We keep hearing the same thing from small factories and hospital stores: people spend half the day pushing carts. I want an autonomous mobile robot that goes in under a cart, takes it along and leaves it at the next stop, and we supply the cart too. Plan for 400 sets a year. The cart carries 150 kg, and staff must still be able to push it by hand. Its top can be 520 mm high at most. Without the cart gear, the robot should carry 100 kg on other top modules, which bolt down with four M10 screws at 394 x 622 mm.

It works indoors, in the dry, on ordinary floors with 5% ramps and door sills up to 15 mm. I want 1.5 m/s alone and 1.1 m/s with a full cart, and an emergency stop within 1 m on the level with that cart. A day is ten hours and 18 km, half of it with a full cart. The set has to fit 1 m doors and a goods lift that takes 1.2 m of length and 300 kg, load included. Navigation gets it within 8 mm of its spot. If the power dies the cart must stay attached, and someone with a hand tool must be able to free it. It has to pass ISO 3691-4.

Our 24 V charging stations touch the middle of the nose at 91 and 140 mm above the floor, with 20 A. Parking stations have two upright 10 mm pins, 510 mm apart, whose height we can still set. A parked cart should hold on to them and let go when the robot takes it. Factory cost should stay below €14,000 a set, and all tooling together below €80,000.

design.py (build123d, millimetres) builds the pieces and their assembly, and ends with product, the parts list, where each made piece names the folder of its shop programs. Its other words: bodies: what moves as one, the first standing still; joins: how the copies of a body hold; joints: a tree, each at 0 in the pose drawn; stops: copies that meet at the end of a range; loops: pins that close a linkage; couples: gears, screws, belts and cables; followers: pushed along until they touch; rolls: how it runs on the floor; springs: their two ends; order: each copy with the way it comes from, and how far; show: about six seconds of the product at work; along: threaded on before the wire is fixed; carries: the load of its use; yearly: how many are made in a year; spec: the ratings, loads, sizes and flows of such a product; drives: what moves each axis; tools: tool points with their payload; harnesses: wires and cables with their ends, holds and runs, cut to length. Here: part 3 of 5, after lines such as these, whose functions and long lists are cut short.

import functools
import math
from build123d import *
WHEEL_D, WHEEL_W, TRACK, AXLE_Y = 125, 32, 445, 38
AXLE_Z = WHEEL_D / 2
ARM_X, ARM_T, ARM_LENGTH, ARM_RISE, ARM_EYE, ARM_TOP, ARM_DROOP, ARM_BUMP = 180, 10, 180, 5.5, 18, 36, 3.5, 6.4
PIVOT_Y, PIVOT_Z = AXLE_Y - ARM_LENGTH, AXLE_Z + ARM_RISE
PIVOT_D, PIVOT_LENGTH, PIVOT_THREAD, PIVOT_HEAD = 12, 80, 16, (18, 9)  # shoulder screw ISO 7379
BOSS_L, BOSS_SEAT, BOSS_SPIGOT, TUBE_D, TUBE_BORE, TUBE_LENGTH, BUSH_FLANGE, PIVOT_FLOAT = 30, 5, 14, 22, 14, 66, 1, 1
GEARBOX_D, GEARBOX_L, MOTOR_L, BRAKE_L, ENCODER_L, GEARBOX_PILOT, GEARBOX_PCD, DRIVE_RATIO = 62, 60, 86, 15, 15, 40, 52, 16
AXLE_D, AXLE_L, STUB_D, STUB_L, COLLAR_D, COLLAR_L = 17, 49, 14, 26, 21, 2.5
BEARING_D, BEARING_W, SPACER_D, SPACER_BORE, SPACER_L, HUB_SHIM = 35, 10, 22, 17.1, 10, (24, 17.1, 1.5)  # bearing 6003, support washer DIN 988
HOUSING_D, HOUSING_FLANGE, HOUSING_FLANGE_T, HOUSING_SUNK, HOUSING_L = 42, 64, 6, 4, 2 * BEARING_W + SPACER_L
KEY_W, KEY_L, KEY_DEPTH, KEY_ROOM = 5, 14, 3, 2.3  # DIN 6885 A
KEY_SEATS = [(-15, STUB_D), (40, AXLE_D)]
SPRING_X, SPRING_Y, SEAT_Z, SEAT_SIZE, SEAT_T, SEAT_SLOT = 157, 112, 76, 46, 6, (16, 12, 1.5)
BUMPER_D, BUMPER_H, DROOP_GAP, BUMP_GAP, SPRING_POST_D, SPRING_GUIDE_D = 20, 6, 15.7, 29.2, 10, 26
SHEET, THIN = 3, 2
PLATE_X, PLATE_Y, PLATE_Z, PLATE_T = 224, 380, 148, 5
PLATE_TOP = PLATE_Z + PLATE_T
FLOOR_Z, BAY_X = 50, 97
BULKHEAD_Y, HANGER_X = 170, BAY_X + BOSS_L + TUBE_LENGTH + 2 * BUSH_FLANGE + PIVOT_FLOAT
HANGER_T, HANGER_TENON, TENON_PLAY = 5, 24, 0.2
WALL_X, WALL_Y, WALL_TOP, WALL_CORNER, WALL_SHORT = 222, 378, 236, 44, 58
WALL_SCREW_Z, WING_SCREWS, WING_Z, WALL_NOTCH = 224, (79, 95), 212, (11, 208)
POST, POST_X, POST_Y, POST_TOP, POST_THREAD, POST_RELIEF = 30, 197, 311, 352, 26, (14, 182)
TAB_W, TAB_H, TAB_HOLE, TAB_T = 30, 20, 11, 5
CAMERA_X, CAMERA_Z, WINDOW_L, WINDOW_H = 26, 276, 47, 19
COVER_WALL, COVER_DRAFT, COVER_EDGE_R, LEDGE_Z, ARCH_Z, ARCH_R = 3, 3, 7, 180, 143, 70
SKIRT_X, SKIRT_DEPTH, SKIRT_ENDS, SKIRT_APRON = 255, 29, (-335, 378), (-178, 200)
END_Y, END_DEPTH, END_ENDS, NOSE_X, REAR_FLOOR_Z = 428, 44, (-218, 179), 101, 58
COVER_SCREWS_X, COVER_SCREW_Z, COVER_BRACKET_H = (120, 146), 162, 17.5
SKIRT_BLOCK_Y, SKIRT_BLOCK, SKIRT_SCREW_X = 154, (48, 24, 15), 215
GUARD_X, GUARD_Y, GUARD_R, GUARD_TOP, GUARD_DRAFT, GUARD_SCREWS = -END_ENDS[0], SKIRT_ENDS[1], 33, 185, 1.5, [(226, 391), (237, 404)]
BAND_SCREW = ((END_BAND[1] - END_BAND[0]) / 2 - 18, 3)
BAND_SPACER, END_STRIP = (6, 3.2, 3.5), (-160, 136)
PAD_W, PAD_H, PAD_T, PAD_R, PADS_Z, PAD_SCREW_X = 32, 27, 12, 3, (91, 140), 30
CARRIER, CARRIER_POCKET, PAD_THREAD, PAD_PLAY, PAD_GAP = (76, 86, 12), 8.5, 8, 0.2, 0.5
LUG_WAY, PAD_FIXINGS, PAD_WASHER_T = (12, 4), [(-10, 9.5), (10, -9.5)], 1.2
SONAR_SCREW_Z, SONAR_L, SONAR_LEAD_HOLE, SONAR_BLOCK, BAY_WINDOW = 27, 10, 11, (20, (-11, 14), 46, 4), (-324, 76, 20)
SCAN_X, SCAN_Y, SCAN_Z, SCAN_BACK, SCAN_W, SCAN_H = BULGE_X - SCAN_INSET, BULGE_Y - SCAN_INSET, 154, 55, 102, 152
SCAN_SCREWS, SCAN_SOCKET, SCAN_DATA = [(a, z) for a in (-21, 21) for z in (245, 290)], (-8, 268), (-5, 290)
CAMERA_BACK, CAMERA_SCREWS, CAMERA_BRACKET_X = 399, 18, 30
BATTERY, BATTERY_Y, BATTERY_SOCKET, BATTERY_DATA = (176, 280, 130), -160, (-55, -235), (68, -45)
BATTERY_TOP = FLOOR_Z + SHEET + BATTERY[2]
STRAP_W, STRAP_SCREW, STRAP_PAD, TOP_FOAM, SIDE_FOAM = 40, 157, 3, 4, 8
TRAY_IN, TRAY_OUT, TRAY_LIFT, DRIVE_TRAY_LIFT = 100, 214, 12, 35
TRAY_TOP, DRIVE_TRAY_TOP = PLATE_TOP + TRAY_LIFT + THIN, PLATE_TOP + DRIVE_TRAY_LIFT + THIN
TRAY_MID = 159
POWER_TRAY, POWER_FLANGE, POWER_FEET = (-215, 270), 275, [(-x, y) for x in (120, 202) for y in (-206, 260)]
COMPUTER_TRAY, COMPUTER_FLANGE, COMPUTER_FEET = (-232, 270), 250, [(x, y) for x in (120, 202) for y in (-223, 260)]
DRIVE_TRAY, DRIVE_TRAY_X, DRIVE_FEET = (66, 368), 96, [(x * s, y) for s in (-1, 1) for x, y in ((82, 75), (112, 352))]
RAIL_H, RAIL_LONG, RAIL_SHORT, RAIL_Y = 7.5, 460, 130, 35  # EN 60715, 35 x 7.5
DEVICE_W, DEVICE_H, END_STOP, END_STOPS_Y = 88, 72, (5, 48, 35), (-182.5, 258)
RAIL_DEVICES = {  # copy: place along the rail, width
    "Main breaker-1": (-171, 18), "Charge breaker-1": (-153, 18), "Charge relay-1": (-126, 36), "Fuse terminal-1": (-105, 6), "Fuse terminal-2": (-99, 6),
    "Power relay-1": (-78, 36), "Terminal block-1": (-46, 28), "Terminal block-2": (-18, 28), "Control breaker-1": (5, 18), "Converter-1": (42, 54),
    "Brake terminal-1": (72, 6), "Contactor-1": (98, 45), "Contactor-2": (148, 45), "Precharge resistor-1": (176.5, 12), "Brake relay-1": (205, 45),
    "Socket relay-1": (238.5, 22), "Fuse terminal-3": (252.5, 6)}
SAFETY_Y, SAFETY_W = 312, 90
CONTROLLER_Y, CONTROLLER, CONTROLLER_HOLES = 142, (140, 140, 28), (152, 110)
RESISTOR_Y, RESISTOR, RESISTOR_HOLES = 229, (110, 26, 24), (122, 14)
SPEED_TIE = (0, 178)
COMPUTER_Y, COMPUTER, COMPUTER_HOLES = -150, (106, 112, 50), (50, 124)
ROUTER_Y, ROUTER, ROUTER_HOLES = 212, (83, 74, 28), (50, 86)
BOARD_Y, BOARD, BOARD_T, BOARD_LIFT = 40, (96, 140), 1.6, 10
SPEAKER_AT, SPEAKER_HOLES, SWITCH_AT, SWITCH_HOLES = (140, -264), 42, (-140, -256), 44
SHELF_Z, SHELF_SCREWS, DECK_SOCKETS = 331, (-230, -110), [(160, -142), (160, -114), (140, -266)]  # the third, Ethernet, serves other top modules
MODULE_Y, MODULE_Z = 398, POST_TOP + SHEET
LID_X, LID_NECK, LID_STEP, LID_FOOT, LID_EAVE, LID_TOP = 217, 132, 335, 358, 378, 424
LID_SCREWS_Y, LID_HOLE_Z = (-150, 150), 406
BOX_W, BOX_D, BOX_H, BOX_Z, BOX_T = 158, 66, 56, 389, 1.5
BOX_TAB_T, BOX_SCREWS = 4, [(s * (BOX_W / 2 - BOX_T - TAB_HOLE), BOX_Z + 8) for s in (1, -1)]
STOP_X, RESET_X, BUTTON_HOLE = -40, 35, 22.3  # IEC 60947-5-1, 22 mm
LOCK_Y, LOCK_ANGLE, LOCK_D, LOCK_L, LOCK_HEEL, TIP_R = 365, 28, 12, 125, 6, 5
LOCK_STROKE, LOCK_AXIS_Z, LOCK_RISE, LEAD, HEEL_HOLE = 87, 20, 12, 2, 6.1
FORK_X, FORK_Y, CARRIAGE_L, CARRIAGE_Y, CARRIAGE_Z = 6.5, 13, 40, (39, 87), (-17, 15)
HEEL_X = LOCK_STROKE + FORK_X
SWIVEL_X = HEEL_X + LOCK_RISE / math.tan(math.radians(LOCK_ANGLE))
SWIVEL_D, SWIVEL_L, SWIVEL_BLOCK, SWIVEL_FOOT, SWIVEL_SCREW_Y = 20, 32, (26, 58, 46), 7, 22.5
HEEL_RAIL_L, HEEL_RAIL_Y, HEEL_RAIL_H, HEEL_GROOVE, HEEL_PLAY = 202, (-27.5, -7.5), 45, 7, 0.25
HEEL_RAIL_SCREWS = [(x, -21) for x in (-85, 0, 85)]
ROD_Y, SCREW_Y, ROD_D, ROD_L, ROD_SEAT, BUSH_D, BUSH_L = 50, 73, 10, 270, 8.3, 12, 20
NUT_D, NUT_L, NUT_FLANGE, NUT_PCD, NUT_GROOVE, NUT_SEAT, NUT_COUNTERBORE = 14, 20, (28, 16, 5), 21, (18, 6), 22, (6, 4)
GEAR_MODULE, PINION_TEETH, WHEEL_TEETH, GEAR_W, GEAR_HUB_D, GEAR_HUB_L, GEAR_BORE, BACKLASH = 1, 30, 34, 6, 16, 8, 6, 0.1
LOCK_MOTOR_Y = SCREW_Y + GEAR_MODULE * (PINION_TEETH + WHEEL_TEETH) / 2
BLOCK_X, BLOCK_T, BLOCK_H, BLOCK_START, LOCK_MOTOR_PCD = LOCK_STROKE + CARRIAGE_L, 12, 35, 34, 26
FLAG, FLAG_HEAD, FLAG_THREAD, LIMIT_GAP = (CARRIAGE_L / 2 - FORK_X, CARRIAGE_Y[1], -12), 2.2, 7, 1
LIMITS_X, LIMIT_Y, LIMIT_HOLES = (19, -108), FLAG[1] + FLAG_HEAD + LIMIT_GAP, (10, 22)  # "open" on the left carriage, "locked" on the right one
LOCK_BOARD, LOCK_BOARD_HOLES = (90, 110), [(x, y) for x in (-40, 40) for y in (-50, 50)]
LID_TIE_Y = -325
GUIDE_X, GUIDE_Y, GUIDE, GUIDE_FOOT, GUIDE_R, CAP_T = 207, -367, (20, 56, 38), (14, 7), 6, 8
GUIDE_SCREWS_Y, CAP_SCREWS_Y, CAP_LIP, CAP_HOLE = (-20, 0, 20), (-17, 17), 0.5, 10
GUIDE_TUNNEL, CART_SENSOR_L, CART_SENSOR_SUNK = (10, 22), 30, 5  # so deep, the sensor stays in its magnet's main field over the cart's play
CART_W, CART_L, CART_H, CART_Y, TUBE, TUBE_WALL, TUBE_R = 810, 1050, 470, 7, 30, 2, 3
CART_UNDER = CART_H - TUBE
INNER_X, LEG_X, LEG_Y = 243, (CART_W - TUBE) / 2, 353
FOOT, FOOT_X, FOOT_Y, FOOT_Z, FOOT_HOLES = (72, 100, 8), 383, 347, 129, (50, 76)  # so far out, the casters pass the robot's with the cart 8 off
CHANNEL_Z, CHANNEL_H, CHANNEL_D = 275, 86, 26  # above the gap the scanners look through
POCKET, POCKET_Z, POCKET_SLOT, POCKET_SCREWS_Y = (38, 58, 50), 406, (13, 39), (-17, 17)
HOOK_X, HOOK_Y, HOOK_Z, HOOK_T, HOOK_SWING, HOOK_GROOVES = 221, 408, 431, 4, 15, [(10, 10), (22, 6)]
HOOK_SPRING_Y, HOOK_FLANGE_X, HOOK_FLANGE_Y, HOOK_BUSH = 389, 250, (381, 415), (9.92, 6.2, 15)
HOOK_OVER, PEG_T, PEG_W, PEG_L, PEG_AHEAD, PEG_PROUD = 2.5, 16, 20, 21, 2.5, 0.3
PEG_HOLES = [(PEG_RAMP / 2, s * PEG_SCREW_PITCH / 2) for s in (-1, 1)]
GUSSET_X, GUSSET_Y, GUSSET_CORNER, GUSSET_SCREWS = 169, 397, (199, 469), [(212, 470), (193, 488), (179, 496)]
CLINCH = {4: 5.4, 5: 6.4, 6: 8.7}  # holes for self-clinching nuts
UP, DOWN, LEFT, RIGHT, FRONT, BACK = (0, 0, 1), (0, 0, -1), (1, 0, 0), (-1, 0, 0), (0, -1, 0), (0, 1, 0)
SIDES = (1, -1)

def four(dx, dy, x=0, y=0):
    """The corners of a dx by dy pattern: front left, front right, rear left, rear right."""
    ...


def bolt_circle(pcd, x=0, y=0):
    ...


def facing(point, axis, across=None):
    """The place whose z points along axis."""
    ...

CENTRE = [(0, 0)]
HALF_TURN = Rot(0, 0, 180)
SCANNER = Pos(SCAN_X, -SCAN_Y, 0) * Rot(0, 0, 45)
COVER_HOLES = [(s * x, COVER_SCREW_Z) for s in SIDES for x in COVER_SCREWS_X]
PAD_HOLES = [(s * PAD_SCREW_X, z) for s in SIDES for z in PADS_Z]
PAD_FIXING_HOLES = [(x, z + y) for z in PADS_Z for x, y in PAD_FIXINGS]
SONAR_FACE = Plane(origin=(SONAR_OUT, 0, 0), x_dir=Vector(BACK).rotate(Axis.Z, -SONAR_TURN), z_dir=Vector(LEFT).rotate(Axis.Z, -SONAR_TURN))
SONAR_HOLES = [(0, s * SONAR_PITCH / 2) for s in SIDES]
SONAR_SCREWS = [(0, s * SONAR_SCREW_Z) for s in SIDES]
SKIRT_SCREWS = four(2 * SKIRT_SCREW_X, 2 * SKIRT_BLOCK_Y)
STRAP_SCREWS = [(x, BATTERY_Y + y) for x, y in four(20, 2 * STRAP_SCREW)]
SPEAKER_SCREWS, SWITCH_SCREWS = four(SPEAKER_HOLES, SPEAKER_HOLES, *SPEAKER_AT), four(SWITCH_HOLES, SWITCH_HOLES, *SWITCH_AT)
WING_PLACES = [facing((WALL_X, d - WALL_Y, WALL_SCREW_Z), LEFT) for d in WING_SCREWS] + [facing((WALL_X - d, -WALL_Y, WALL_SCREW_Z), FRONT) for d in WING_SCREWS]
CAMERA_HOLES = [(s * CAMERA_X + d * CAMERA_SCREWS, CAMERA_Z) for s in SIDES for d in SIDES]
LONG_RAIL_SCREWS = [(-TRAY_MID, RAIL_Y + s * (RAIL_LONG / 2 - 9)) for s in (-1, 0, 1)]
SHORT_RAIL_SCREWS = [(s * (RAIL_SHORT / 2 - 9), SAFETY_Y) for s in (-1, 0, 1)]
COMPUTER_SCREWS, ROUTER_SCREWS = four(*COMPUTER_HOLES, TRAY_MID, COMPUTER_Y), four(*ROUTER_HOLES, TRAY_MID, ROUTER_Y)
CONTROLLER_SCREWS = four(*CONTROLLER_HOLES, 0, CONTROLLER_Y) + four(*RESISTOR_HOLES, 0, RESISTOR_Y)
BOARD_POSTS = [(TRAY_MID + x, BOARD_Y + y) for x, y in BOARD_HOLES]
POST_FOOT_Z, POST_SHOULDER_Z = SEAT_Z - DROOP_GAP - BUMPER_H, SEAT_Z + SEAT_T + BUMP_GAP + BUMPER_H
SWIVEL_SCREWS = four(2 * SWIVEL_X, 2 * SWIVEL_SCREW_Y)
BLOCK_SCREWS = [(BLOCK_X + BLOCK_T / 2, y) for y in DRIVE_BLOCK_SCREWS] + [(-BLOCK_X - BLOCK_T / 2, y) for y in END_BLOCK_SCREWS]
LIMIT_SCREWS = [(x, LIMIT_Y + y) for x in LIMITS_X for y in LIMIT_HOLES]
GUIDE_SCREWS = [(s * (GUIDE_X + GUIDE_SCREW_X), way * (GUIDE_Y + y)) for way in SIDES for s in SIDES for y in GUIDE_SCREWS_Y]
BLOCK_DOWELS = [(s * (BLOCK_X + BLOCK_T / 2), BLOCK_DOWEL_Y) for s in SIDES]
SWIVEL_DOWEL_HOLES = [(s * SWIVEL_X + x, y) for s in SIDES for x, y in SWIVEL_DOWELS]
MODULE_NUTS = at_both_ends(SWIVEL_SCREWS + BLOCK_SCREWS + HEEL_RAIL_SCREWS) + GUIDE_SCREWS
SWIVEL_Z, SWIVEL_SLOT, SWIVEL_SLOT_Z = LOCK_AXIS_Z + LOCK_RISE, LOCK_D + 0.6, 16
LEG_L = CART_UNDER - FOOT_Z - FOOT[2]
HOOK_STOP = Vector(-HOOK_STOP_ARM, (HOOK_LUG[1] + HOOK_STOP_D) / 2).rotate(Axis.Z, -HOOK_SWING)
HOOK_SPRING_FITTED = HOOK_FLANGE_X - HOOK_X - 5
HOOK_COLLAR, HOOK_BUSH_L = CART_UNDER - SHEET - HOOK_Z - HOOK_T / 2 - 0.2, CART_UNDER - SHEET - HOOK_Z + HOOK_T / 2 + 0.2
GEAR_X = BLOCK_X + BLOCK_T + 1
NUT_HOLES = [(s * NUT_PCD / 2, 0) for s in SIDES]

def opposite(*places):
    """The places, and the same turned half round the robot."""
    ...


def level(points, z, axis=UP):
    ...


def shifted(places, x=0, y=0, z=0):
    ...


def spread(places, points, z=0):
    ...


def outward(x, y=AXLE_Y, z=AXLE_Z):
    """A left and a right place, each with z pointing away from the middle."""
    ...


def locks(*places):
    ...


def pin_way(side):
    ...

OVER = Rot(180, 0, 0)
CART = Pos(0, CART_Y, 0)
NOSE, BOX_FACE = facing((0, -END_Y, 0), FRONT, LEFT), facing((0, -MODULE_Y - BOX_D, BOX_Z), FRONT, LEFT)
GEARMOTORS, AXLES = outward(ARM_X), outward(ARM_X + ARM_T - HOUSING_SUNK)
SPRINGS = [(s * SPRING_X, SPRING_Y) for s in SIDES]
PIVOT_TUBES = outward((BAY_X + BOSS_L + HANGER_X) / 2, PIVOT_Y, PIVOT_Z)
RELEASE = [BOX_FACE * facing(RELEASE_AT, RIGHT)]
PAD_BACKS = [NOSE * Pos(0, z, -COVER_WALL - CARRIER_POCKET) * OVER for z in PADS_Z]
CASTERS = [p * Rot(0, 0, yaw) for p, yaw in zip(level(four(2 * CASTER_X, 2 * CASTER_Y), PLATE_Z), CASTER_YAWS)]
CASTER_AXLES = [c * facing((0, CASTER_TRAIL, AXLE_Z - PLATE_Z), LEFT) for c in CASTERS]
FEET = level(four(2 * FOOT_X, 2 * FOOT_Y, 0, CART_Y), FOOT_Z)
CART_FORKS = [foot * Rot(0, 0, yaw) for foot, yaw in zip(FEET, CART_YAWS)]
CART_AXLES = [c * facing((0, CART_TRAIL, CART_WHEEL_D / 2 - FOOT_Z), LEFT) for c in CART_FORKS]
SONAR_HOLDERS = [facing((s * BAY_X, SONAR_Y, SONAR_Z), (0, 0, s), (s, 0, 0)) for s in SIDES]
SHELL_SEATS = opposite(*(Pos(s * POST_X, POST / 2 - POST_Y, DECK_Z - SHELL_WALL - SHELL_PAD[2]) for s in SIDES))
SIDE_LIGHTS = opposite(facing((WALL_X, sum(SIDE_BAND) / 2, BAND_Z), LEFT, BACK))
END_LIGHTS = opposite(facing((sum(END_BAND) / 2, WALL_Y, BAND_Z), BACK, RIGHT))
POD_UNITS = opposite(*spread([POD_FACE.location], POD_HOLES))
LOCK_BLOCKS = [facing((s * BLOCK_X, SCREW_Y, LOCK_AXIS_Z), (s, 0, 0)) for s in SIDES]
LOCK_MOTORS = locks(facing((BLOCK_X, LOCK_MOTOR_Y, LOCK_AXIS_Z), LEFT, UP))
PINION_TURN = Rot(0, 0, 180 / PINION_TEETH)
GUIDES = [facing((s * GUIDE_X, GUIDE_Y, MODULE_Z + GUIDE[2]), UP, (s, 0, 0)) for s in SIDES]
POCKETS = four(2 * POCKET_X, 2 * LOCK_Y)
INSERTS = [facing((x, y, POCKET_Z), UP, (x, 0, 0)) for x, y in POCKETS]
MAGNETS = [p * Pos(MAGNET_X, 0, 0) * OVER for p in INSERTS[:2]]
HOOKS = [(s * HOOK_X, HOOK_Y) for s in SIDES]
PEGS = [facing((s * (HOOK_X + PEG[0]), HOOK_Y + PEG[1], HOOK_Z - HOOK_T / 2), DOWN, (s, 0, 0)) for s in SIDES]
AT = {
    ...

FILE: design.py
    "Pivot hanger": [Pos(s * (HANGER_X + HANGER_T / 2), PIVOT_Y, PIVOT_Z) for s in SIDES], "Pivot boss": outward(BAY_X, PIVOT_Y, PIVOT_Z),
    "Main plate": [Pos(0, 0, PLATE_Z)],
    "Frame wall": opposite(Pos()),
    "Cover bracket": opposite(*(Pos(s * sum(COVER_SCREWS_X) / 2, WALL_Y, COVER_SCREW_Z) for s in SIDES)),
    "Shell seat": SHELL_SEATS,
    "Caster stem": CASTERS, "Caster fork": CASTERS, "Caster wheel": CASTER_AXLES, "Caster tyre": CASTER_AXLES,

    "Swing arm": [facing((x, AXLE_Y, AXLE_Z), LEFT, BACK) for x in (ARM_X, -ARM_X - ARM_T)],
    "Pivot tube": PIVOT_TUBES, "Pivot bush": [p * r * Pos(0, 0, TUBE_LENGTH / 2) for p in PIVOT_TUBES for r in (Pos(), OVER)],
    "Pivot pin": outward(BAY_X + BOSS_L - BOSS_SEAT + PIVOT_LENGTH, PIVOT_Y, PIVOT_Z),
    "Spring seat": level(SPRINGS, SEAT_Z), "Drive spring": level(SPRINGS, SEAT_Z + SEAT_T), "Spring post": level(SPRINGS, POST_FOOT_Z),
    "Bump stop": level(SPRINGS, POST_SHOULDER_Z - BUMPER_H) + level(SPRINGS, POST_FOOT_Z),
    "Post screw": level(SPRINGS, PLATE_TOP),
    "End washer": shifted(AXLES, z=AXLE_L + 0.5) + level(SPRINGS, POST_FOOT_Z, DOWN),
    "End screw": shifted(AXLES, z=AXLE_L + 2.5) + level(SPRINGS, POST_FOOT_Z - 2, DOWN),
    "Gearbox": GEARMOTORS, "Planet carrier": GEARMOTORS, "Motor stator": GEARMOTORS, "Motor rotor": GEARMOTORS, "Motor brake": GEARMOTORS, "Encoder": GEARMOTORS,
    "Bearing housing": AXLES, "Axle": AXLES,
    "Axle bearing outer": [a * Pos(0, 0, z) for a in AXLES for z in (0, BEARING_W + SPACER_L)],
    "Axle bearing inner": [a * Pos(0, 0, z) for a in AXLES for z in (0, BEARING_W + SPACER_L)],
    "Axle spacer": shifted(AXLES, z=BEARING_W), "Hub shim": shifted(AXLES, z=HOUSING_L),
    "Key": [a * Pos(d / 2 - KEY_DEPTH, 0, z) for a in AXLES for z, d in KEY_SEATS],
    "Gearbox screw": spread(AXLES, bolt_circle(GEARBOX_PCD), HOUSING_SUNK + HOUSING_FLANGE_T),
    "Wheel hub": outward(TRACK / 2), "Tread": outward(TRACK / 2),

    "Scanner": opposite(SCANNER), "Scanner bracket": opposite(SCANNER),
    "Scanner screw": opposite(*(SCANNER * facing((a, SCAN_BACK + SHEET, z), BACK) for a, z in SCAN_SCREWS)),
    "Wing screw": opposite(*WING_PLACES),
    "Camera": [facing((s * CAMERA_X, -CAMERA_BACK, CAMERA_Z), FRONT, LEFT) for s in SIDES],
    "Camera screw": [facing((x, THIN - CAMERA_BACK, z), BACK) for x, z in CAMERA_HOLES],
    "Camera bracket screw": [facing((s * CAMERA_BRACKET_X, -WALL_Y - THIN, WALL_SCREW_Z), FRONT) for s in SIDES],
    "Sonar holder": SONAR_HOLDERS,
    "Sonar": spread([h * SONAR_FACE.location for h in SONAR_HOLDERS], SONAR_HOLES),
    "Sonar screw": spread([h * Plane.YZ.location for h in SONAR_HOLDERS], SONAR_SCREWS, SONAR_BLOCK[3]),
    "Battery": [Pos(0, BATTERY_Y, FLOOR_Z + SHEET)], "Strap pad": [Pos(0, BATTERY_Y, BATTERY_TOP + STRAP_PAD - TOP_FOAM)],
    "Side pad": [facing((s * (BAY_X - SHEET), BATTERY_Y, PLATE_Z - 32), (-s, 0, 0), UP) for s in SIDES],
    "Battery strap": [Pos(0, BATTERY_Y, PLATE_TOP)], "Strap screw": level(STRAP_SCREWS, PLATE_TOP + THIN),
    "Disconnect switch": level([SWITCH_AT], PLATE_TOP), "Speaker": level([SPEAKER_AT], PLATE_TOP),
    "Terminal screw": [Pos(SWITCH_AT[0], SWITCH_AT[1] + s * 13, PLATE_TOP + 42) for s in SIDES],
    "Plate screw": level(SPEAKER_SCREWS + SWITCH_SCREWS, PLATE_TOP + 3),
    "Short spacer": level(POWER_FEET + COMPUTER_FEET, PLATE_TOP), "Long spacer": level(DRIVE_FEET, PLATE_TOP),
    "Drive tray": [Pos(0, 0, DRIVE_TRAY_TOP)],
    "Tray screw": level(POWER_FEET + COMPUTER_FEET, TRAY_TOP) + level(DRIVE_FEET, DRIVE_TRAY_TOP),
    "Long rail": [Pos(-TRAY_MID, RAIL_Y, TRAY_TOP)], "Short rail": [Pos(0, SAFETY_Y, DRIVE_TRAY_TOP) * Rot(0, 0, 90)],
    "Rail screw": level(LONG_RAIL_SCREWS, TRAY_TOP + 1) + level(SHORT_RAIL_SCREWS, DRIVE_TRAY_TOP + 1),
    **{name[:-2]: [Pos(-TRAY_MID, y, TRAY_TOP) for other, (y, _) in RAIL_DEVICES.items() if other[:-2] == name[:-2]] for name in RAIL_DEVICES},
    "Safety controller": [Pos(0, SAFETY_Y, DRIVE_TRAY_TOP) * Rot(0, 0, 90)],
    "End stop": [Pos(-TRAY_MID, y, TRAY_TOP) for y in END_STOPS_Y] + [Pos(s * (SAFETY_W + END_STOP[0]) / 2, SAFETY_Y, DRIVE_TRAY_TOP) * Rot(0, 0, 90) for s in SIDES],
    "Edge trim": [Pos(-TRAY_IN - THIN / 2, sum(POWER_TRAY) / 2, POWER_FLANGE), Pos(TRAY_IN + THIN / 2, sum(COMPUTER_TRAY) / 2, COMPUTER_FLANGE)],
    "Motor controller": [Pos(0, CONTROLLER_Y, DRIVE_TRAY_TOP)], "Brake resistor": [Pos(0, RESISTOR_Y, DRIVE_TRAY_TOP)],
    "Computer": [Pos(TRAY_MID, COMPUTER_Y, TRAY_TOP)], "Router": [Pos(TRAY_MID, ROUTER_Y, TRAY_TOP)],
    "Unit screw": level(COMPUTER_SCREWS + ROUTER_SCREWS, TRAY_TOP + 3) + level(CONTROLLER_SCREWS, DRIVE_TRAY_TOP + 3),
    "Standoff": level(BOARD_POSTS, TRAY_TOP - THIN) + level(LOCK_BOARD_HOLES, POST_TOP),
    "Interface board": [Pos(TRAY_MID, BOARD_Y, TRAY_TOP - THIN + BOARD_LIFT)], "Lock board": [Pos(0, 0, POST_TOP + BOARD_LIFT)],
    "Board screw": level(BOARD_POSTS, TRAY_TOP - THIN + BOARD_LIFT + BOARD_T) + level(LOCK_BOARD_HOLES, POST_TOP + BOARD_LIFT + BOARD_T),
    "Shelf screw": [facing((WALL_X, y, WALL_SCREW_Z), LEFT) for y in SHELF_SCREWS],
    "Deck socket": level(DECK_SOCKETS, SHELF_Z),
    "Socket nut": level(DECK_SOCKETS, SHELF_Z - SHEET, DOWN),

    "Side light": SIDE_LIGHTS, "Side diffuser": SIDE_LIGHTS, "End light": spread(END_LIGHTS, [(sum(END_STRIP) / 2, 0)]), "End diffuser": END_LIGHTS,
    "Band spacer": spread(END_LIGHTS, [BAND_SCREW]), "Band screw": spread(END_LIGHTS, [BAND_SCREW], 5),
    "Corner guard": opposite(Pos()), "Guard screw": opposite(*level(GUARD_SCREWS, PLATE_Z, DOWN)),
    "Charge switch": POD_UNITS[:1], "Charge socket": POD_UNITS[1:2], "Corner button": POD_UNITS[2:],
    "Ring nut": shifted(POD_UNITS, z=-COVER_WALL - 3),
    "Side skirt": opposite(facing((SKIRT_X - SKIRT_DEPTH, 0, 0), LEFT, BACK)),
    "Skirt block": opposite(*(Pos(SKIRT_SCREW_X, s * SKIRT_BLOCK_Y, PLATE_Z - SKIRT_BLOCK[2]) for s in SIDES)),
    "Skirt screw": level(SKIRT_SCREWS, PLATE_Z - SKIRT_BLOCK[2], DOWN),
    "Front cover": [NOSE * Pos(0, 0, -END_DEPTH)], "Rear cover": [HALF_TURN * NOSE * Pos(0, 0, -END_DEPTH)],
    "Cover washer": spread(opposite(NOSE), COVER_HOLES), "Cover screw": spread(opposite(NOSE), COVER_HOLES, 1.6),
    "Pad carrier": [NOSE * Pos(0, 0, -COVER_WALL)], "Carrier screw": spread([NOSE], PAD_HOLES),
    "Charging pad": [NOSE * Pos(0, z, -COVER_WALL - CARRIER_POCKET) for z in PADS_Z],
    "Pad washer": PAD_BACKS, "Pad screw": shifted(PAD_BACKS, z=PAD_WASHER_T),
    "Pad fixing screw": [p * OVER for p in spread([NOSE], PAD_FIXING_HOLES, -COVER_WALL - CARRIER[2])],
    "Shell pad": spread(SHELL_SEATS, [(0, TAB_HOLE)]),

    "Module tray": [Pos(0, 0, MODULE_Z)], "Module bolt": level(four(2 * POST_X, 2 * POST_Y), MODULE_Z),
    "Lid tab": opposite(*(facing((LID_X - THIN, y, MODULE_Z), LEFT, BACK) for y in LID_SCREWS_Y)),
    "Lid screw": opposite(*(facing((LID_X, y, MODULE_Z + TAB_HOLE), LEFT) for y in LID_SCREWS_Y)),
    "Lid end": opposite(Pos()), "Tie mount": level([(0, LID_TIE_Y)], LID_TOP - THIN, DOWN) + level([SPEED_TIE], DRIVE_TRAY_TOP + CONTROLLER[2]),
    "Grommet": [facing((0, -MODULE_Y, LID_HOLE_Z), FRONT)], "Blind grommet": [facing((0, MODULE_Y, LID_HOLE_Z), BACK)],

    "Box tab": [facing((s * (BOX_W / 2 - BOX_T), -MODULE_Y, z), BACK, (0, 0, -s)) for s, (_, z) in zip(SIDES, BOX_SCREWS)],
    "Box screw": [facing((x, THIN - MODULE_Y, z), BACK) for x, z in BOX_SCREWS],
    "Button box": [BOX_FACE],
    "Stop plate": [BOX_FACE * Pos(STOP_X, 0, 0)], "Reset plate": [BOX_FACE * Pos(RESET_X, 0, 0)],
    **{name: [BOX_FACE * Pos(STOP_X, 0, 1)] for name in ("Stop collar", "Stop button", "Stop contacts")},
    **{name: [BOX_FACE * Pos(RESET_X, 0, 1)] for name in ("Reset collar", "Reset contacts")},
    "Reset button": [BOX_FACE * Pos(RESET_X, 0, 11)],
    "Collar nut": [BOX_FACE * Pos(x, 0, -BOX_T - 5) for x in (STOP_X, RESET_X)],
    "Release switch": RELEASE, "Release nut": shifted(RELEASE, z=-BOX_T - 3),
    "Lock pin": locks(*(facing((s * HEEL_X, 0, LOCK_AXIS_Z), pin_way(s), pin_way(s).cross(Vector(BACK))) for s in SIDES)),
    "Heel pin": locks(*(facing((s * HEEL_X, -12, LOCK_AXIS_Z), BACK) for s in SIDES)),
    "Swivel": locks(*(facing((s * SWIVEL_X, 0, SWIVEL_Z), BACK, pin_way(s)) for s in SIDES)),
    "Swivel block": locks(*(Pos(s * SWIVEL_X, 0, 0) for s in SIDES)), "Swivel screw": locks(*level(SWIVEL_SCREWS, SWIVEL_FOOT)),
    "Swivel dowel": locks(*level(SWIVEL_DOWEL_HOLES, -SHEET)), "Block dowel": locks(*level(BLOCK_DOWELS, -SHEET)),
    "Left carriage": locks(Pos(HEEL_X, 0, LOCK_AXIS_Z)), "Right carriage": locks(Pos(-HEEL_X, 0, LOCK_AXIS_Z)),
    "Carriage bush": [p * Pos(0, 0, z) for p in locks(*outward(LOCK_STROKE, ROD_Y, LOCK_AXIS_Z)) for z in (0, BUSH_L)],
    "Flag screw": locks(*(facing((s * (HEEL_X + FLAG[0]), FLAG[1], LOCK_AXIS_Z + FLAG[2]), BACK) for s in SIDES)),
    "Heel rail": locks(Pos()), "Heel rail screw": locks(*level(HEEL_RAIL_SCREWS, HEEL_RAIL_H)),
    "Lead nut": locks(*outward(LOCK_STROKE + NUT_GROOVE[1] - NUT_FLANGE[2], SCREW_Y, LOCK_AXIS_Z)),
    "Nut screw": spread(locks(*outward(BLOCK_X - NUT_COUNTERBORE[1], SCREW_Y, LOCK_AXIS_Z)), NUT_HOLES),
    "Guide rod": locks(facing((-ROD_L / 2, ROD_Y, LOCK_AXIS_Z), LEFT)),
    "Lead screw": locks(facing((0, SCREW_Y, LOCK_AXIS_Z), LEFT, UP)),
    "Screw bearing outer": locks(*LOCK_BLOCKS), "Screw bearing inner": locks(*LOCK_BLOCKS),
    "Drive block": locks(Pos(BLOCK_X, 0, 0)), "End block": locks(Pos(-BLOCK_X, 0, 0)), "Block screw": locks(*level(BLOCK_SCREWS, BLOCK_H)),
    "Lock motor": LOCK_MOTORS, "Lock motor shaft": [m * PINION_TURN for m in LOCK_MOTORS],
    "Lock motor screw": spread(LOCK_MOTORS, bolt_circle(LOCK_MOTOR_PCD), BLOCK_T),
    "Lock gear": locks(facing((GEAR_X, SCREW_Y, LOCK_AXIS_Z), LEFT, UP)),
    "Lock pinion": locks(facing((GEAR_X, LOCK_MOTOR_Y, LOCK_AXIS_Z), LEFT, UP) * PINION_TURN),
    "Limit sensor": locks(*(Pos(x, LIMIT_Y, 0) for x in LIMITS_X)), "Limit screw": locks(*level(LIMIT_SCREWS, 16)),
    "Left guide block": opposite(Pos(GUIDE_X, GUIDE_Y, MODULE_Z)), "Right guide block": opposite(Pos(-GUIDE_X, GUIDE_Y, MODULE_Z)),
    "Guide cap": opposite(*GUIDES), "Cap screw": spread(opposite(*GUIDES), [(0, y) for y in CAP_SCREWS_Y], CAP_T),
    "Guide screw": level(GUIDE_SCREWS, MODULE_Z + GUIDE_FOOT[1]), "Cart sensor": shifted(GUIDES, z=CAP_T - CART_SENSOR_SUNK - CART_SENSOR_L),

    "Side tube": [CART * facing((s * LEG_X, 0, CART_H - TUBE / 2), (0, -s, 0), (s, 0, 0)) for s in SIDES],
    "End tube": [CART * facing((0, -s * (CART_L - TUBE) / 2, CART_H - TUBE / 2), LEFT, (0, -s, 0)) for s in SIDES],
    "Inner tube": [CART * facing((s * INNER_X, 0, CART_H - TUBE / 2), BACK, LEFT) for s in SIDES],
    "Leg": level(four(2 * LEG_X, 2 * LEG_Y, 0, CART_Y), CART_UNDER - LEG_L / 2),
    "Side channel": [CART * p for p in opposite(Pos(LEG_X - CHANNEL_D / 2, 0, CHANNEL_Z))],
    "Foot plate": FEET, "Cart caster plate": FEET, "Cart caster fork": CART_FORKS, "Cart wheel": CART_AXLES, "Cart tyre": CART_AXLES,
    "Foot screw": [p * OVER for p in spread(FEET, four(*FOOT_HOLES), -3)],
    "Lock housing": level(POCKETS, POCKET_Z),
    "Front insert": INSERTS[:2], "Rear insert": INSERTS[2:], "Magnet": MAGNETS, "Magnet screw": MAGNETS,
    "Insert screw": spread(level(POCKETS, POCKET_Z), [(0, y) for y in POCKET_SCREWS_Y], POCKET[2]),
    "Left hook plate": level(HOOKS[:1], CART_UNDER), "Right hook plate": level(HOOKS[1:], CART_UNDER),
    "Hook lever": [facing((s * HOOK_X, HOOK_Y, HOOK_Z), (0, 0, s), (s, 0, 0)) for s in SIDES],
    "Hook peg": PEGS, "Peg screw": spread(PEGS, PEG_HOLES, PEG_L),
    "Gusset screw": level([(s * x, y) for s in SIDES for x, y in GUSSET_SCREWS], CART_UNDER),
    "Hook bush": level(HOOKS, CART_UNDER - SHEET, DOWN),
    "Hook washer": level(HOOKS, CART_UNDER - SHEET - HOOK_BUSH_L, DOWN), "Hook screw": level(HOOKS, CART_UNDER - SHEET - HOOK_BUSH_L - 1.6, DOWN),
    "Hook stop": [Pos(s * (HOOK_X + HOOK_STOP.X), HOOK_Y + HOOK_STOP.Y, HOOK_Z - 3) for s in SIDES],
    "Hook spring": outward(HOOK_FLANGE_X - HOOK_SPRING_FITTED, HOOK_SPRING_Y, HOOK_Z),
    "Spring spigot": [p * OVER for p in outward(HOOK_FLANGE_X, HOOK_SPRING_Y, HOOK_Z)],
    **{name: [Pos()] for name in ("Front bay", "Rear bay", "Camera bracket", "Power tray", "Computer tray", "Socket shelf", "Top shell", "Lid")},
}
AT["Gear set screw"] = [gear * facing((7.5, 0, GEAR_HUB_L / 2), LEFT) for gear in AT["Lock gear"] + AT["Lock pinion"]]


def backing(screws, grip):
    """The places of nuts on the far side of what these screws clamp."""
    return [p * Pos(0, 0, -grip) * OVER for p in screws]


CLINCHED = {  # sheet: thread, places of its self-clinching nuts
    "Power tray-1": (4, level(LONG_RAIL_SCREWS, TRAY_TOP - THIN, DOWN)),
    "Computer tray-1": (4, level(COMPUTER_SCREWS + ROUTER_SCREWS, TRAY_TOP - THIN, DOWN)),
    "Drive tray-1": (4, level(CONTROLLER_SCREWS + SHORT_RAIL_SCREWS, DRIVE_TRAY_TOP - THIN, DOWN)),
    "Frame wall-2": (5, backing(AT["Camera bracket screw"], THIN + SHEET)),
    "Scanner bracket-1": (5, backing(AT["Wing screw"][:4], 2 * SHEET)), "Scanner bracket-2": (5, backing(AT["Wing screw"][4:], 2 * SHEET)),
    "Socket shelf-1": (5, backing(AT["Shelf screw"], 2 * SHEET)), "Module tray-1": (5, level(MODULE_NUTS, POST_TOP, DOWN)),
    **{f"Cover bracket-{k}": (6, [facing((math.copysign(x, p.position.X), math.copysign(END_Y - COVER_WALL - SHEET, p.position.Y), COVER_SCREW_Z), (0, -p.position.Y, 0))
                                  for x in COVER_SCREWS_X]) for k, p in enumerate(AT["Cover bracket"], 1)},
    "Left hook plate-1": (6, AT["Left hook plate"]), "Right hook plate-1": (6, AT["Right hook plate"]),
}
AT.update({f"M{d} clinch nut": [p for size, places in CLINCHED.values() if size == d for p in places] for d in CLINCH})

# ---------------------------------------------------------------- pieces

STEEL, STRONG_STEEL, GALVANISED, ALUMINIUM = "mild steel S235", "structural steel S355", "galvanised steel DX51D", "aluminium 6061-T6"
BLACK, GREY, LIGHT_GREY, WHITE, OPAL = "#1e1e21 paint", "#8f939a paint", "#d0d1d5 paint", "#f6f6f6 plastic", "#a9ccff plastic"
CASTER = "stem swivel castor 125 x 32, M10, ball races, 100 kg"
CART_CASTER = "plate swivel castor 100 x 32, pressed steel, double ball race, 100 kg"
GEARMOTOR = "brushless motor 24 V 200 W with planetary gearbox 16:1, spring-applied brake 0.8 N m for emergency stops (24 V 7 W to lift, 1.8 W held), and encoder with two outputs"
LOCK_MOTOR = "DC gear motor 32 mm, 24 V 2.1 A, 35 W, 660 rpm, 0.5 N m"
LEAD_SCREW = "lead screw Tr10x2, right and left hand, with machined ends and two flanged nuts"
STOP, RESET = "emergency stop button 22 mm, mushroom 40, turn to release", "lit push button 22 mm, blue"


def made(folder, material, finish):
    return {"folder": folder, "material": material, "finish": finish}


def unit(name, finish, grams, *threads, **more):
    return {"bought": name, "finish": finish, "grams": grams, **({"threads": list(threads)} if threads else {}), **more}


def xyz(point):
    return [round(v, 3) + 0 for v in point]


def male(d, pitch, start, end):
    return {"male": True, "d": d, "pitch": pitch, "from": [0, 0, start], "to": [0, 0, end]}


def tapped(d, pitch, points, start, end, plane=Plane.XY):
    return [{"male": False, "d": d, "pitch": pitch, "from": xyz(plane.from_local_coords((*p, start))), "to": xyz(plane.from_local_coords((*p, end)))} for p in points]


def hex_spacer(height, grams):
    return unit(f"hexagon spacer M5 x {height}, male and female", "zinc steel", grams, male(5, 0.8, 0, -6), *tapped(5, 0.8, CENTRE, height, height - 8))


PIECES = {
    "Main plate": made("main_plate", STRONG_STEEL, BLACK),
    "Front bay": made("front_bay", STEEL, BLACK),
    "Rear bay": made("rear_bay", STEEL, BLACK),
    "Bay plate": made("bay_plate", STEEL, BLACK),
    "Bulkhead": made("bulkhead", STEEL, BLACK),
    "Pivot hanger": made("pivot_hanger", STEEL, BLACK),
    "Pivot boss": made("pivot_boss", STEEL, BLACK),
    "Frame wall": made("frame_wall", STEEL, BLACK),
    "Load post": made("load_post", STEEL, BLACK),
    "Shell seat": made("weld_tab", STEEL, BLACK),
    "Cover bracket": made("cover_bracket", STEEL, BLACK),
    "M4 clinch nut": {"bought": "CLINCH M4"},
    "M5 clinch nut": {"bought": "CLINCH M5"},
    "M6 clinch nut": {"bought": "CLINCH M6"},
    "Caster stem": unit(CASTER, "zinc steel", 90, male(10, 1.5, 0, 25)),
    "Caster fork": unit(CASTER, "#74777c plastic", 330),
    "Caster wheel": unit(CASTER, "#85888d plastic", 250),
    "Caster tyre": unit(CASTER, "#55565a rubber", 140),
    "Swing arm": made("swing_arm", STRONG_STEEL, BLACK),
    "Pivot tube": made("pivot_tube", STEEL, BLACK),
    "Spring seat": made("spring_seat", STEEL, BLACK),
    "Pivot bush": unit("polymer flanged bush 12 x 14 x 12", "dark grey plastic", 1),
    "Pivot pin": unit("shoulder screw ISO 7379 12 x 80, M10", "blackened steel", 95, male(10, 1.5, -PIVOT_LENGTH, -PIVOT_LENGTH - PIVOT_THREAD)),
    "Spring post": made("spring_post", "free-cutting steel 11SMnPb30", "zinc steel"),
    "Post screw": {"bought": "ISO7380 M8x16"},
    "Drive spring": made("drive_spring", "spring steel", "blackened steel"),
    "Bump stop": unit("rubber buffer ring 9.7 x 20 x 6", "black rubber", 2, material="rubber NR"),
    "End washer": unit("washer DIN 440 M6, 6.6 x 22 x 2", "zinc steel", 5),
    "End screw": {"bought": "ISO7380 M6x12"},
    "Gearbox": unit(GEARMOTOR, "blackened steel", 950, *tapped(5, 0.8, bolt_circle(GEARBOX_PCD), 0, -12)),
    "Planet carrier": unit(GEARMOTOR, "steel", 280),
    "Motor stator": unit(GEARMOTOR, "black paint", 1150),
    "Motor rotor": unit(GEARMOTOR, "steel", 430),
    "Motor brake": unit(GEARMOTOR, "zinc steel", 190),
    "Encoder": unit(GEARMOTOR, "black plastic", 80),
    "Bearing housing": made("bearing_housing", ALUMINIUM, "aluminium"),
    "Axle bearing outer": {"bought": "BEARING 6003"},
    "Axle bearing inner": {"bought": "BEARING 6003"},
    "Axle": made("axle", "steel C45", "blackened steel"),
    "Axle spacer": made("axle_spacer", "free-cutting steel 11SMnPb30", "blackened steel"),
    "Hub shim": unit("support washer DIN 988 S 17 x 24 x 1.5", "blackened steel", 3),
    "Key": unit("parallel key DIN 6885 A 5 x 5 x 14", "steel", 3),
    "Gearbox screw": {"bought": "ISO4762 M5x25"},
    "Wheel hub": made("wheel_hub", ALUMINIUM, BLACK),
    "Tread": made("tread", "rubber NR", "#2f6fc4 rubber"),
    "Scanner": unit("safety laser scanner, 270 degrees, 24 V 6 W, 102 x 106 x 152", "black plastic", 1200, *tapped(5, 0.8, SCAN_SCREWS, -SCAN_BACK, 9 - SCAN_BACK, Plane.XZ)),
    "Scanner bracket": made("scanner_bracket", STEEL, BLACK),
    "Scanner screw": {"bought": "ISO7380 M5x10"},
    "Wing screw": {"bought": "ISO7380 M5x8"},
    "Camera bracket": made("camera_bracket", STEEL, BLACK),
    "Camera": unit("stereo depth camera, USB-C, 5 V 2 W", "black plastic", 60, *tapped(3, 0.5, [(s * CAMERA_SCREWS, 0) for s in SIDES], 0, 6)),
    "Camera screw": {"bought": "ISO7380 M3x6"},
    "Camera bracket screw": {"bought": "ISO7380 M5x8"},
    "Sonar holder": made("sonar_holder", "ABS", "#9a9896 plastic"),
    "Sonar": unit("ultrasonic sensor 16 mm with echo output, 5 V 0.1 W", "black plastic", 6),
    "Sonar screw": {"bought": "ISO7380 M3x8"},
    "Battery": unit("lithium NMC battery pack 24 V 40 Ah with protection board, CAN gauge and thermistor", "#2b2f36 plastic", 8000),
    "Strap pad": unit("self-adhesive foam pad 36 x 240 x 4", "black foam", 6, material="foam"),
    "Side pad": unit("self-adhesive foam pad 60 x 240 x 8", "black foam", 15, material="foam"),
    "Battery strap": made("battery_strap", GALVANISED, "zinc steel"),
    "Strap screw": {"bought": "ISO7380 M5x8"},
    "Disconnect switch": unit("battery disconnect switch 48 V 100 A", "#26262a plastic", 160, *tapped(6, 1, [(0, s * 13) for s in SIDES], 42, 30)),
    "Terminal screw": {"bought": "ISO7380 M6x10"},
    "Speaker": unit("loudspeaker 50 mm, 8 ohm 2 W", "black plastic", 50),
    "Plate screw": {"bought": "ISO7380 M4x8"},
    "Short spacer": hex_spacer(TRAY_LIFT, 5),
    "Long spacer": hex_spacer(DRIVE_TRAY_LIFT, 15),
    "Power tray": made("power_tray", GALVANISED, "zinc steel"),
    "Computer tray": made("computer_tray", GALVANISED, "zinc steel"),
    "Drive tray": made("drive_tray", GALVANISED, "zinc steel"),
    "Tray screw": {"bought": "ISO7380 M5x8"},
    "Long rail": unit("DIN rail EN 60715 35 x 7.5 x 460", "zinc steel", 153),
    "Short rail": unit("DIN rail EN 60715 35 x 7.5 x 130", "zinc steel", 44),
    "Rail screw": {"bought": "ISO7380 M4x6"},
    "End stop": unit("snap-on end stop for a DIN rail, 5 wide, with rail clip", "grey plastic", 5),
    "Edge trim": unit("rubber edge trim for sheet of 2, 480 long", "black rubber", 12, material="rubber EPDM"),
    "Main breaker": unit("DC circuit breaker 60 V 32 A, curve C, with rail clip", "light grey plastic", 120),
    "Charge breaker": unit("DC circuit breaker 60 V 25 A with rail clip", "light grey plastic", 120),
    "Fuse terminal": unit("fuse terminal 6 wide with a 5 x 20 fuse of 1 A and rail clip", "grey plastic", 15),
    "Brake terminal": unit("brake economiser terminal 6 wide, 24 V 2 A, two diode inputs, half voltage after 0.3 s, fast switch-off, with rail clip", "grey plastic", 30),
    "Precharge resistor": unit("wirewound resistor 10 ohm 10 W with thermal cut-out, in a housing with rail clip", "grey plastic", 35),
    "Brake resistor": unit("aluminium-housed resistor bank, 6 x 0.47 ohm, 600 J a stop", "aluminium", 170),
    "Charge relay": unit("DC relay 40 A with mirror contact, coil 24 V 2 W, with rail clip", "#3a3d42 plastic", 150),
    "Socket relay": unit("DC relay 30 A with mirror contact, coil 24 V 2 W, with rail clip", "#3a3d42 plastic", 110),
    "Power relay": unit("latching DC relay 24 V 60 A with current-limited button and off inputs, with rail clip", "#3a3d42 plastic", 200),
    "Terminal block": unit("distribution block, one pole, 80 A, with rail clip", "#7f8fa6 plastic", 90),
    "Control breaker": unit("DC circuit breaker 60 V 10 A with rail clip", "light grey plastic", 120),
    "Converter": unit("DC-DC converter 24 V to 24 V 200 W with transient protection and rail clip", "aluminium", 550),
    "Contactor": unit("DC contactor 80 A with mirror and make contacts, economiser coil 24 V 1 W held, with rail clip", "#55595f plastic", 400),
    "Brake relay": unit("relay with four break contacts 20 A and mirror contact, economiser coil 24 V 1 W held, with rail clip", "#55595f plastic", 300),
    "Safety controller": unit("modular safety controller with speed monitor and Ethernet gateway, 24 V 8 W, with rail clip", "#e8c21a plastic", 540),
    "Motor controller": unit("two-channel brushless motor controller 24 V, 2 x 40 A, CAN, with separate logic supply", "#26272b paint", 480),
    "Computer": unit("fanless mini computer with low-power processor, 24 V 15 W", "#44474c paint", 750),
    "Router": unit("wireless router with inner aerials, 24 V 5 W", "white plastic", 140),
    "Unit screw": {"bought": "ISO7380 M4x8"},
    "Standoff": {"bought": "STANDOFF M3x10"},
    "Interface board": made("interface_board", "FR4", "green"),
    "Lock board": made("lock_board", "FR4", "green"),
    "Board screw": {"bought": "ISO7380 M3x6"},
    "Socket shelf": made("socket_shelf", STEEL, BLACK),
    "Shelf screw": {"bought": "ISO7380 M5x8"},
    "Deck socket": unit("M12 panel socket with leads, M16 mounting thread", "black plastic", 20, male(16, 1.5, 0, -12)),
    "Socket nut": unit("lock nut M16 x 1.5", "nickel", 3, *tapped(16, 1.5, CENTRE, 0, 3)),
    "Side light": unit("addressable RGB LED strip, low current, 24 V 2 W, 630 long", "#58a8ff plastic", 20),
    "End light": unit("addressable RGB LED strip, low current, 24 V 1 W, 296 long", "#58a8ff plastic", 10),
    "Side diffuser": made("side_diffuser", "PC", OPAL),
    "End diffuser": made("end_diffuser", "PC", OPAL),
    "Band spacer": unit("nylon spacer 6 x 3.2 x 3.5", "white plastic", 0.1),
    "Band screw": {"bought": "ISO7380 M3x8", "finish": "zinc steel"},
    "Corner guard": made("corner_guard", "ABS", "#35363c plastic"),
    "Guard screw": {"bought": "TAPPING 4.2x16"},
    "Charge socket": unit("touch-proof charging socket 16 mm with leads, two poles, 30 V 25 A, and a pilot contact that the plug opens", "black plastic", 15, male(16, 1, 0, -16)),
    "Charge switch": unit("latching push switch 16 mm, one make and one break contact, 24 V 2 A", "black plastic", 12, male(16, 1, 0, -16)),
    "Corner button": unit("push button 16 mm, 24 V 2 A", "black plastic", 12, male(16, 1, 0, -16)),
    "Ring nut": unit("knurled ring nut M16 x 1", "nickel", 3, *tapped(16, 1, CENTRE, 0, 3)),
    "Side skirt": made("side_skirt", "ABS", WHITE),
    "Skirt block": made("skirt_block", "ABS", WHITE),
    "Skirt screw": {"bought": "ISO4762 M5x20"},
    "Front cover": made("front_cover", "ABS", WHITE),
    "Rear cover": made("rear_cover", "ABS", WHITE),
    "Cover washer": {"bought": "ISO7089 M6"},
    "Cover screw": {"bought": "ISO7380 M6x12", "finish": "blackened steel"},
    "Pad carrier": made("pad_carrier", "phenolic laminate", "#7a4a26 plastic"),
    "Charging pad": made("charging_pad", "copper", "nickel"),
    "Pad washer": unit("conical spring washer DIN 6796 M5", "zinc steel", 1),
    "Pad screw": {"bought": "ISO7380 M5x8"},
    "Pad fixing screw": {"bought": "ISO7380 M3x10"},
    "Carrier screw": {"bought": "ISO7380 M3x10", "finish": "zinc steel"},
    "Top shell": made("top_shell", "ABS", WHITE),
    "Shell pad": unit("reclosable mushroom fastener tape, self-adhesive pair, 28 x 16, 2.5 thick when closed", "black plastic", 1),
    "Module tray": made("module_tray", STEEL, LIGHT_GREY),
    "Module bolt": {"bought": "ISO7380 M10x20"},
    "Lid tab": made("weld_tab", STEEL, LIGHT_GREY),
    "Lid": made("lid", STEEL, LIGHT_GREY),
    "Lid end": made("lid_end", STEEL, LIGHT_GREY),
    "Lid screw": {"bought": "ISO7380 M5x8", "finish": "zinc steel"},
    "Grommet": unit("rubber grommet 12 for a hole of 16", "black rubber", 1, material="rubber"),
    "Blind grommet": unit("blind rubber grommet for a hole of 16", "black rubber", 2, material="rubber"),
    "Tie mount": unit("self-adhesive cable tie mount 19 x 19", "white plastic", 1),
    "Box tab": made("box_tab", "stainless steel 304", "stainless steel"),
    "Button box": made("button_box", "stainless steel 304", "stainless steel"),
    "Box screw": {"bought": "ISO7380 M4x6"},
    "Stop plate": unit("legend plate 50 x 49 for a 22 mm stop button", "#f08a30 plastic", 3),
    "Stop collar": unit(STOP, "chrome", 45, male(22, 1, 0, -10)),
    "Stop button": unit(STOP, "#ee5a3a plastic", 20),
    "Stop contacts": unit("clip-on contact block, three break contacts, 24 V 3 A", "black plastic", 30),
    "Reset plate": unit("legend plate 34 x 41 for a 22 mm button", "aluminium", 3),
    "Reset collar": unit(RESET, "chrome", 35, male(22, 1, 0, -10)),
    "Reset button": unit(RESET, "#1590e0 plastic", 3),
    "Reset contacts": unit("clip-on contact block, one make contact and LED, 24 V 3 A", "black plastic", 30),
    "Collar nut": unit("knurled ring nut M22 x 1", "black plastic", 2, *tapped(22, 1, CENTRE, 0, 5)),
    "Release switch": unit("flush push button 16 mm with spring return, make contact, 24 V 2 A", "stainless steel", 12, male(16, 1, 0, -16)),
    "Release nut": unit("knurled ring nut M16 x 1", "nickel", 3, *tapped(16, 1, CENTRE, 0, 3)),
    "Lock pin": made("lock_pin", "alloy steel 42CrMo4", "nickel"),
    "Heel pin": unit("dowel pin with extraction thread ISO 8735 6 m6 x 24", "steel", 5),
    "Heel rail": made("heel_rail", "acetal (POM)", "black plastic"),
    "Heel rail screw": {"bought": "ISO4762 M5x50"},
    "Swivel": made("swivel", "phosphor bronze", "bronze"),
    "Swivel block": made("swivel_block", ALUMINIUM, "aluminium"),
    "Swivel screw": {"bought": "ISO4762 M5x12"},
    "Swivel dowel": {"bought": "ISO2338 4x10"},
    "Block dowel": {"bought": "ISO2338 4x10"},
    "Left carriage": made("left_carriage", "aluminium 7075-T6", "aluminium"),
    "Right carriage": made("right_carriage", "aluminium 7075-T6", "aluminium"),
    "Carriage bush": unit("PTFE-lined steel bush ISO 3547 10 x 12 x 20", "steel", 5),
    "Flag screw": {"bought": "ISO7380 M4x6"},
    "Guide rod": unit("hardened and ground shaft 10 h6 x 270", "steel", 166),
    "Lead screw": unit(LEAD_SCREW, "stainless steel", 140),
    "Lead nut": unit(LEAD_SCREW, "bronze", 25, *tapped(3, 0.5, NUT_HOLES, NUT_FLANGE[2], 0)),
    "Nut screw": {"bought": "ISO4762 M3x35"},
    "Screw bearing outer": {"bought": "BEARING 626"},
    "Screw bearing inner": {"bought": "BEARING 626"},
    "Drive block": made("drive_block", ALUMINIUM, "aluminium"),
    "End block": made("end_block", ALUMINIUM, "aluminium"),
    "Block screw": {"bought": "ISO4762 M5x40"},
    "Lock motor": unit(LOCK_MOTOR, "#3a3d42 paint", 350, *tapped(3, 0.5, bolt_circle(LOCK_MOTOR_PCD), 0, -6)),
    "Lock motor shaft": unit(LOCK_MOTOR, "steel", 10),
    "Lock motor screw": {"bought": "ISO4762 M3x16"},
    "Lock gear": made("lock_gear", "brass C360", "brass"),
    "Lock pinion": made("lock_pinion", "steel C45", "blackened steel"),
    "Gear set screw": {"bought": "ISO4026 M4x5"},
    "Limit sensor": unit("inductive sensor 28 x 10 x 16, range 3 mm, PNP, 24 V 0.2 W", "#e07a1f plastic", 20),
    "Limit screw": {"bought": "ISO4762 M3x20"},
    "Left guide block": made("left_guide_block", ALUMINIUM, "aluminium"),
    "Right guide block": made("right_guide_block", ALUMINIUM, "aluminium"),
    "Guide cap": made("guide_cap", "stainless steel 304", "stainless steel"),
    "Cap screw": {"bought": "ISO10642 M4x16", "finish": "zinc steel"},
    "Guide screw": {"bought": "ISO4762 M5x12", "finish": "zinc steel"},
    "Cart sensor": unit("magnetic proximity sensor M8 x 30, range 30 mm, PNP, 24 V 0.2 W", "nickel", 10, male(8, 1, CART_SENSOR_L, 0)),
    "Side tube": made("side_tube", STEEL, GREY),
    "End tube": made("end_tube", STEEL, GREY),
    "Inner tube": made("inner_tube", STEEL, GREY),
    "Leg": made("leg", STEEL, GREY),
    "Side channel": made("side_channel", STEEL, GREY),
    "Foot plate": made("foot_plate", STEEL, GREY),
    "Cart caster plate": unit(CART_CASTER, "zinc steel", 210),
    "Cart caster fork": unit(CART_CASTER, "zinc steel", 290),
    "Cart wheel": unit(CART_CASTER, "black plastic", 110),
    "Cart tyre": unit(CART_CASTER, "#85868b rubber", 130),
    "Foot screw": {"bought": "ISO4762 M8x12", "finish": "zinc steel"},
    "Lock housing": made("lock_housing", STEEL, GREY),
    "Front insert": made("front_insert", "acetal (POM)", "black plastic"),
    "Rear insert": made("rear_insert", "acetal (POM)", "black plastic"),
    "Magnet": unit("neodymium magnet 12 x 3, countersunk for M3", "nickel", 2),
    "Magnet screw": {"bought": "ISO10642 M3x10"},
    "Insert screw": {"bought": "ISO7380 M5x16", "finish": "zinc steel"},
    "Left hook plate": made("left_hook_plate", STEEL, GREY),
    "Right hook plate": made("right_hook_plate", STEEL, GREY),
    "Hook lever": made("hook_lever", "wear steel 450 HB", "zinc steel"),
    "Hook bush": made("hook_bush", "phosphor bronze", "bronze"),
    "Hook washer": {"bought": "ISO7089 M6"},
    "Hook screw": {"bought": "ISO7380 M6x25", "finish": "zinc steel"},
    "Hook peg": made("hook_peg", "steel C45", "zinc steel"),
    "Peg screw": {"bought": "ISO7380 M3x25"},
    "Gusset screw": {"bought": "ISO4762 M5x6", "finish": "zinc steel"},
    "Hook stop": unit("slotted spring pin ISO 8752 5 x 24", "zinc steel", 2),
    "Hook spring": made("hook_spring", "stainless steel 304", "stainless steel"),
    "Spring spigot": {"bought": "ISO4762 M3x4"},
}


# ---------------------------------------------------------------- bodies, joins and joints

def every(*names):
    return [f"{name}-{k + 1}" for name in names for k in range(len(AT[name]))]


def nth(k, *names):
    return [f"{name}-{k}" for name in names]


def share(k, name):
    """The first or second half of a piece's copies."""
    half = len(AT[name]) // 2
    return every(name)[half * (k - 1):half * k]


def nuts(sheet):
    """The self-clinching nuts in this copy."""
    d = CLINCHED[sheet][0]
    hosts = [host for host, (size, places) in CLINCHED.items() if size == d for _ in places]
    return [nut for nut, host in zip(every(f"M{d} clinch nut"), hosts) if host == sheet]


def joined(how, first, *others):
    return [[first, other, how] for other in others]


def hinge(name, on, at, axis, **more):
    return {"name": name, "type": "hinge", "on": on, "moves": name, "at": xyz(at.position), "axis": xyz(axis), **more}


def slide(name, on, at, axis, **more):
    return {**hinge(name, on, at, axis, **more), "type": "slide"}


CORNERS = ("front left", "front right", "rear left", "rear right")
LOCK_NAMES = ("front left", "front right", "rear right", "rear left")
CARRIAGES = ("Left carriage-1", "Right carriage-1", "Left carriage-2", "Right carriage-2")
UNLOCKED = {"front left lock": -LOCK_STROKE, "rear right lock": -LOCK_STROKE}
PIN_SWING = math.ceil(LOCK_ANGLE - math.degrees(math.atan2(LOCK_RISE, SWIVEL_X - FORK_X)))
PIN_DRAW = math.ceil(math.hypot(LOCK_RISE, SWIVEL_X - FORK_X) - math.hypot(LOCK_RISE, SWIVEL_X - HEEL_X))
CART_FRAME = every("Side tube", "End tube", "Inner tube", "Leg", "Side channel", "Foot plate", "Lock housing", "Left hook plate", "Right hook plate")

bodies = {"base": ["Main plate-1"],
          "cart": CART_FRAME + nuts("Left hook plate-1") + nuts("Right hook plate-1") + every(
              "Cart caster plate", "Foot screw", "Front insert", "Rear insert", "Insert screw", "Magnet", "Magnet screw",
              "Hook bush", "Hook washer", "Hook screw", "Hook stop", "Hook spring", "Spring spigot", "Gusset screw")}
joints = [slide("cart", "base", Pos(0, CART_Y, HOOK_Z), BACK, range=[0, 1000], comes_out=True, after=UNLOCKED)]
joins, stops, loops, couples, followers, springs, drives = [], [], [], [], [], [], []

# Fillet welds, stitched on long seams: MIG, and TIG on the button box
joins += joined("weld", "Main plate-1", *every("Front bay", "Rear bay", "Bulkhead", "Pivot hanger", "Frame wall", "Load post"))
joins += joined("weld", "Front bay-1", *share(1, "Bay plate"), "Bulkhead-1", "Bulkhead-4") + joined("weld", "Rear bay-1", *share(2, "Bay plate"), "Bulkhead-2", "Bulkhead-3")
joins += [["Pivot hanger-1", "Bulkhead-1", "weld"], ["Pivot hanger-2", "Bulkhead-4", "weld"]] + joined("weld", "Front bay-1", *every("Pivot boss"))
joins += [[f"Shell seat-{k}", f"Load post-{post}", "weld"] for k, post in enumerate((1, 2, 4, 3), 1)]
joins += joined("weld", "Module tray-1", *every("Lid tab")) + joined("weld", "Lid-1", *every("Lid end")) + joined("weld", "Button box-1", *every("Box tab"))

joins += joined("glue", "Strap pad-1", "Battery strap-1") + joined("glue", "Tie mount-1", "Lid-1")
joins += joined("glue", "Tie mount-2", "Motor controller-1")
joins += [join for k in (1, 2, 3, 4) for join in joined("glue", f"Shell pad-{k}", f"Shell seat-{k}", "Top shell-1")]  # each half by its own adhesive
joins += [[device, "Long rail-1", "snap"] for device in (*RAIL_DEVICES, *every("End stop")[:-2])]
joins += [[device, "Short rail-1", "snap"] for device in ("Safety controller-1", *every("End stop")[-2:])]
joins += [["Edge trim-1", "Power tray-1", "clamp"], ["Edge trim-2", "Computer tray-1", "clamp"]]
joins += [[nut, sheet, "press"] for sheet in CLINCHED for nut in nuts(sheet)]
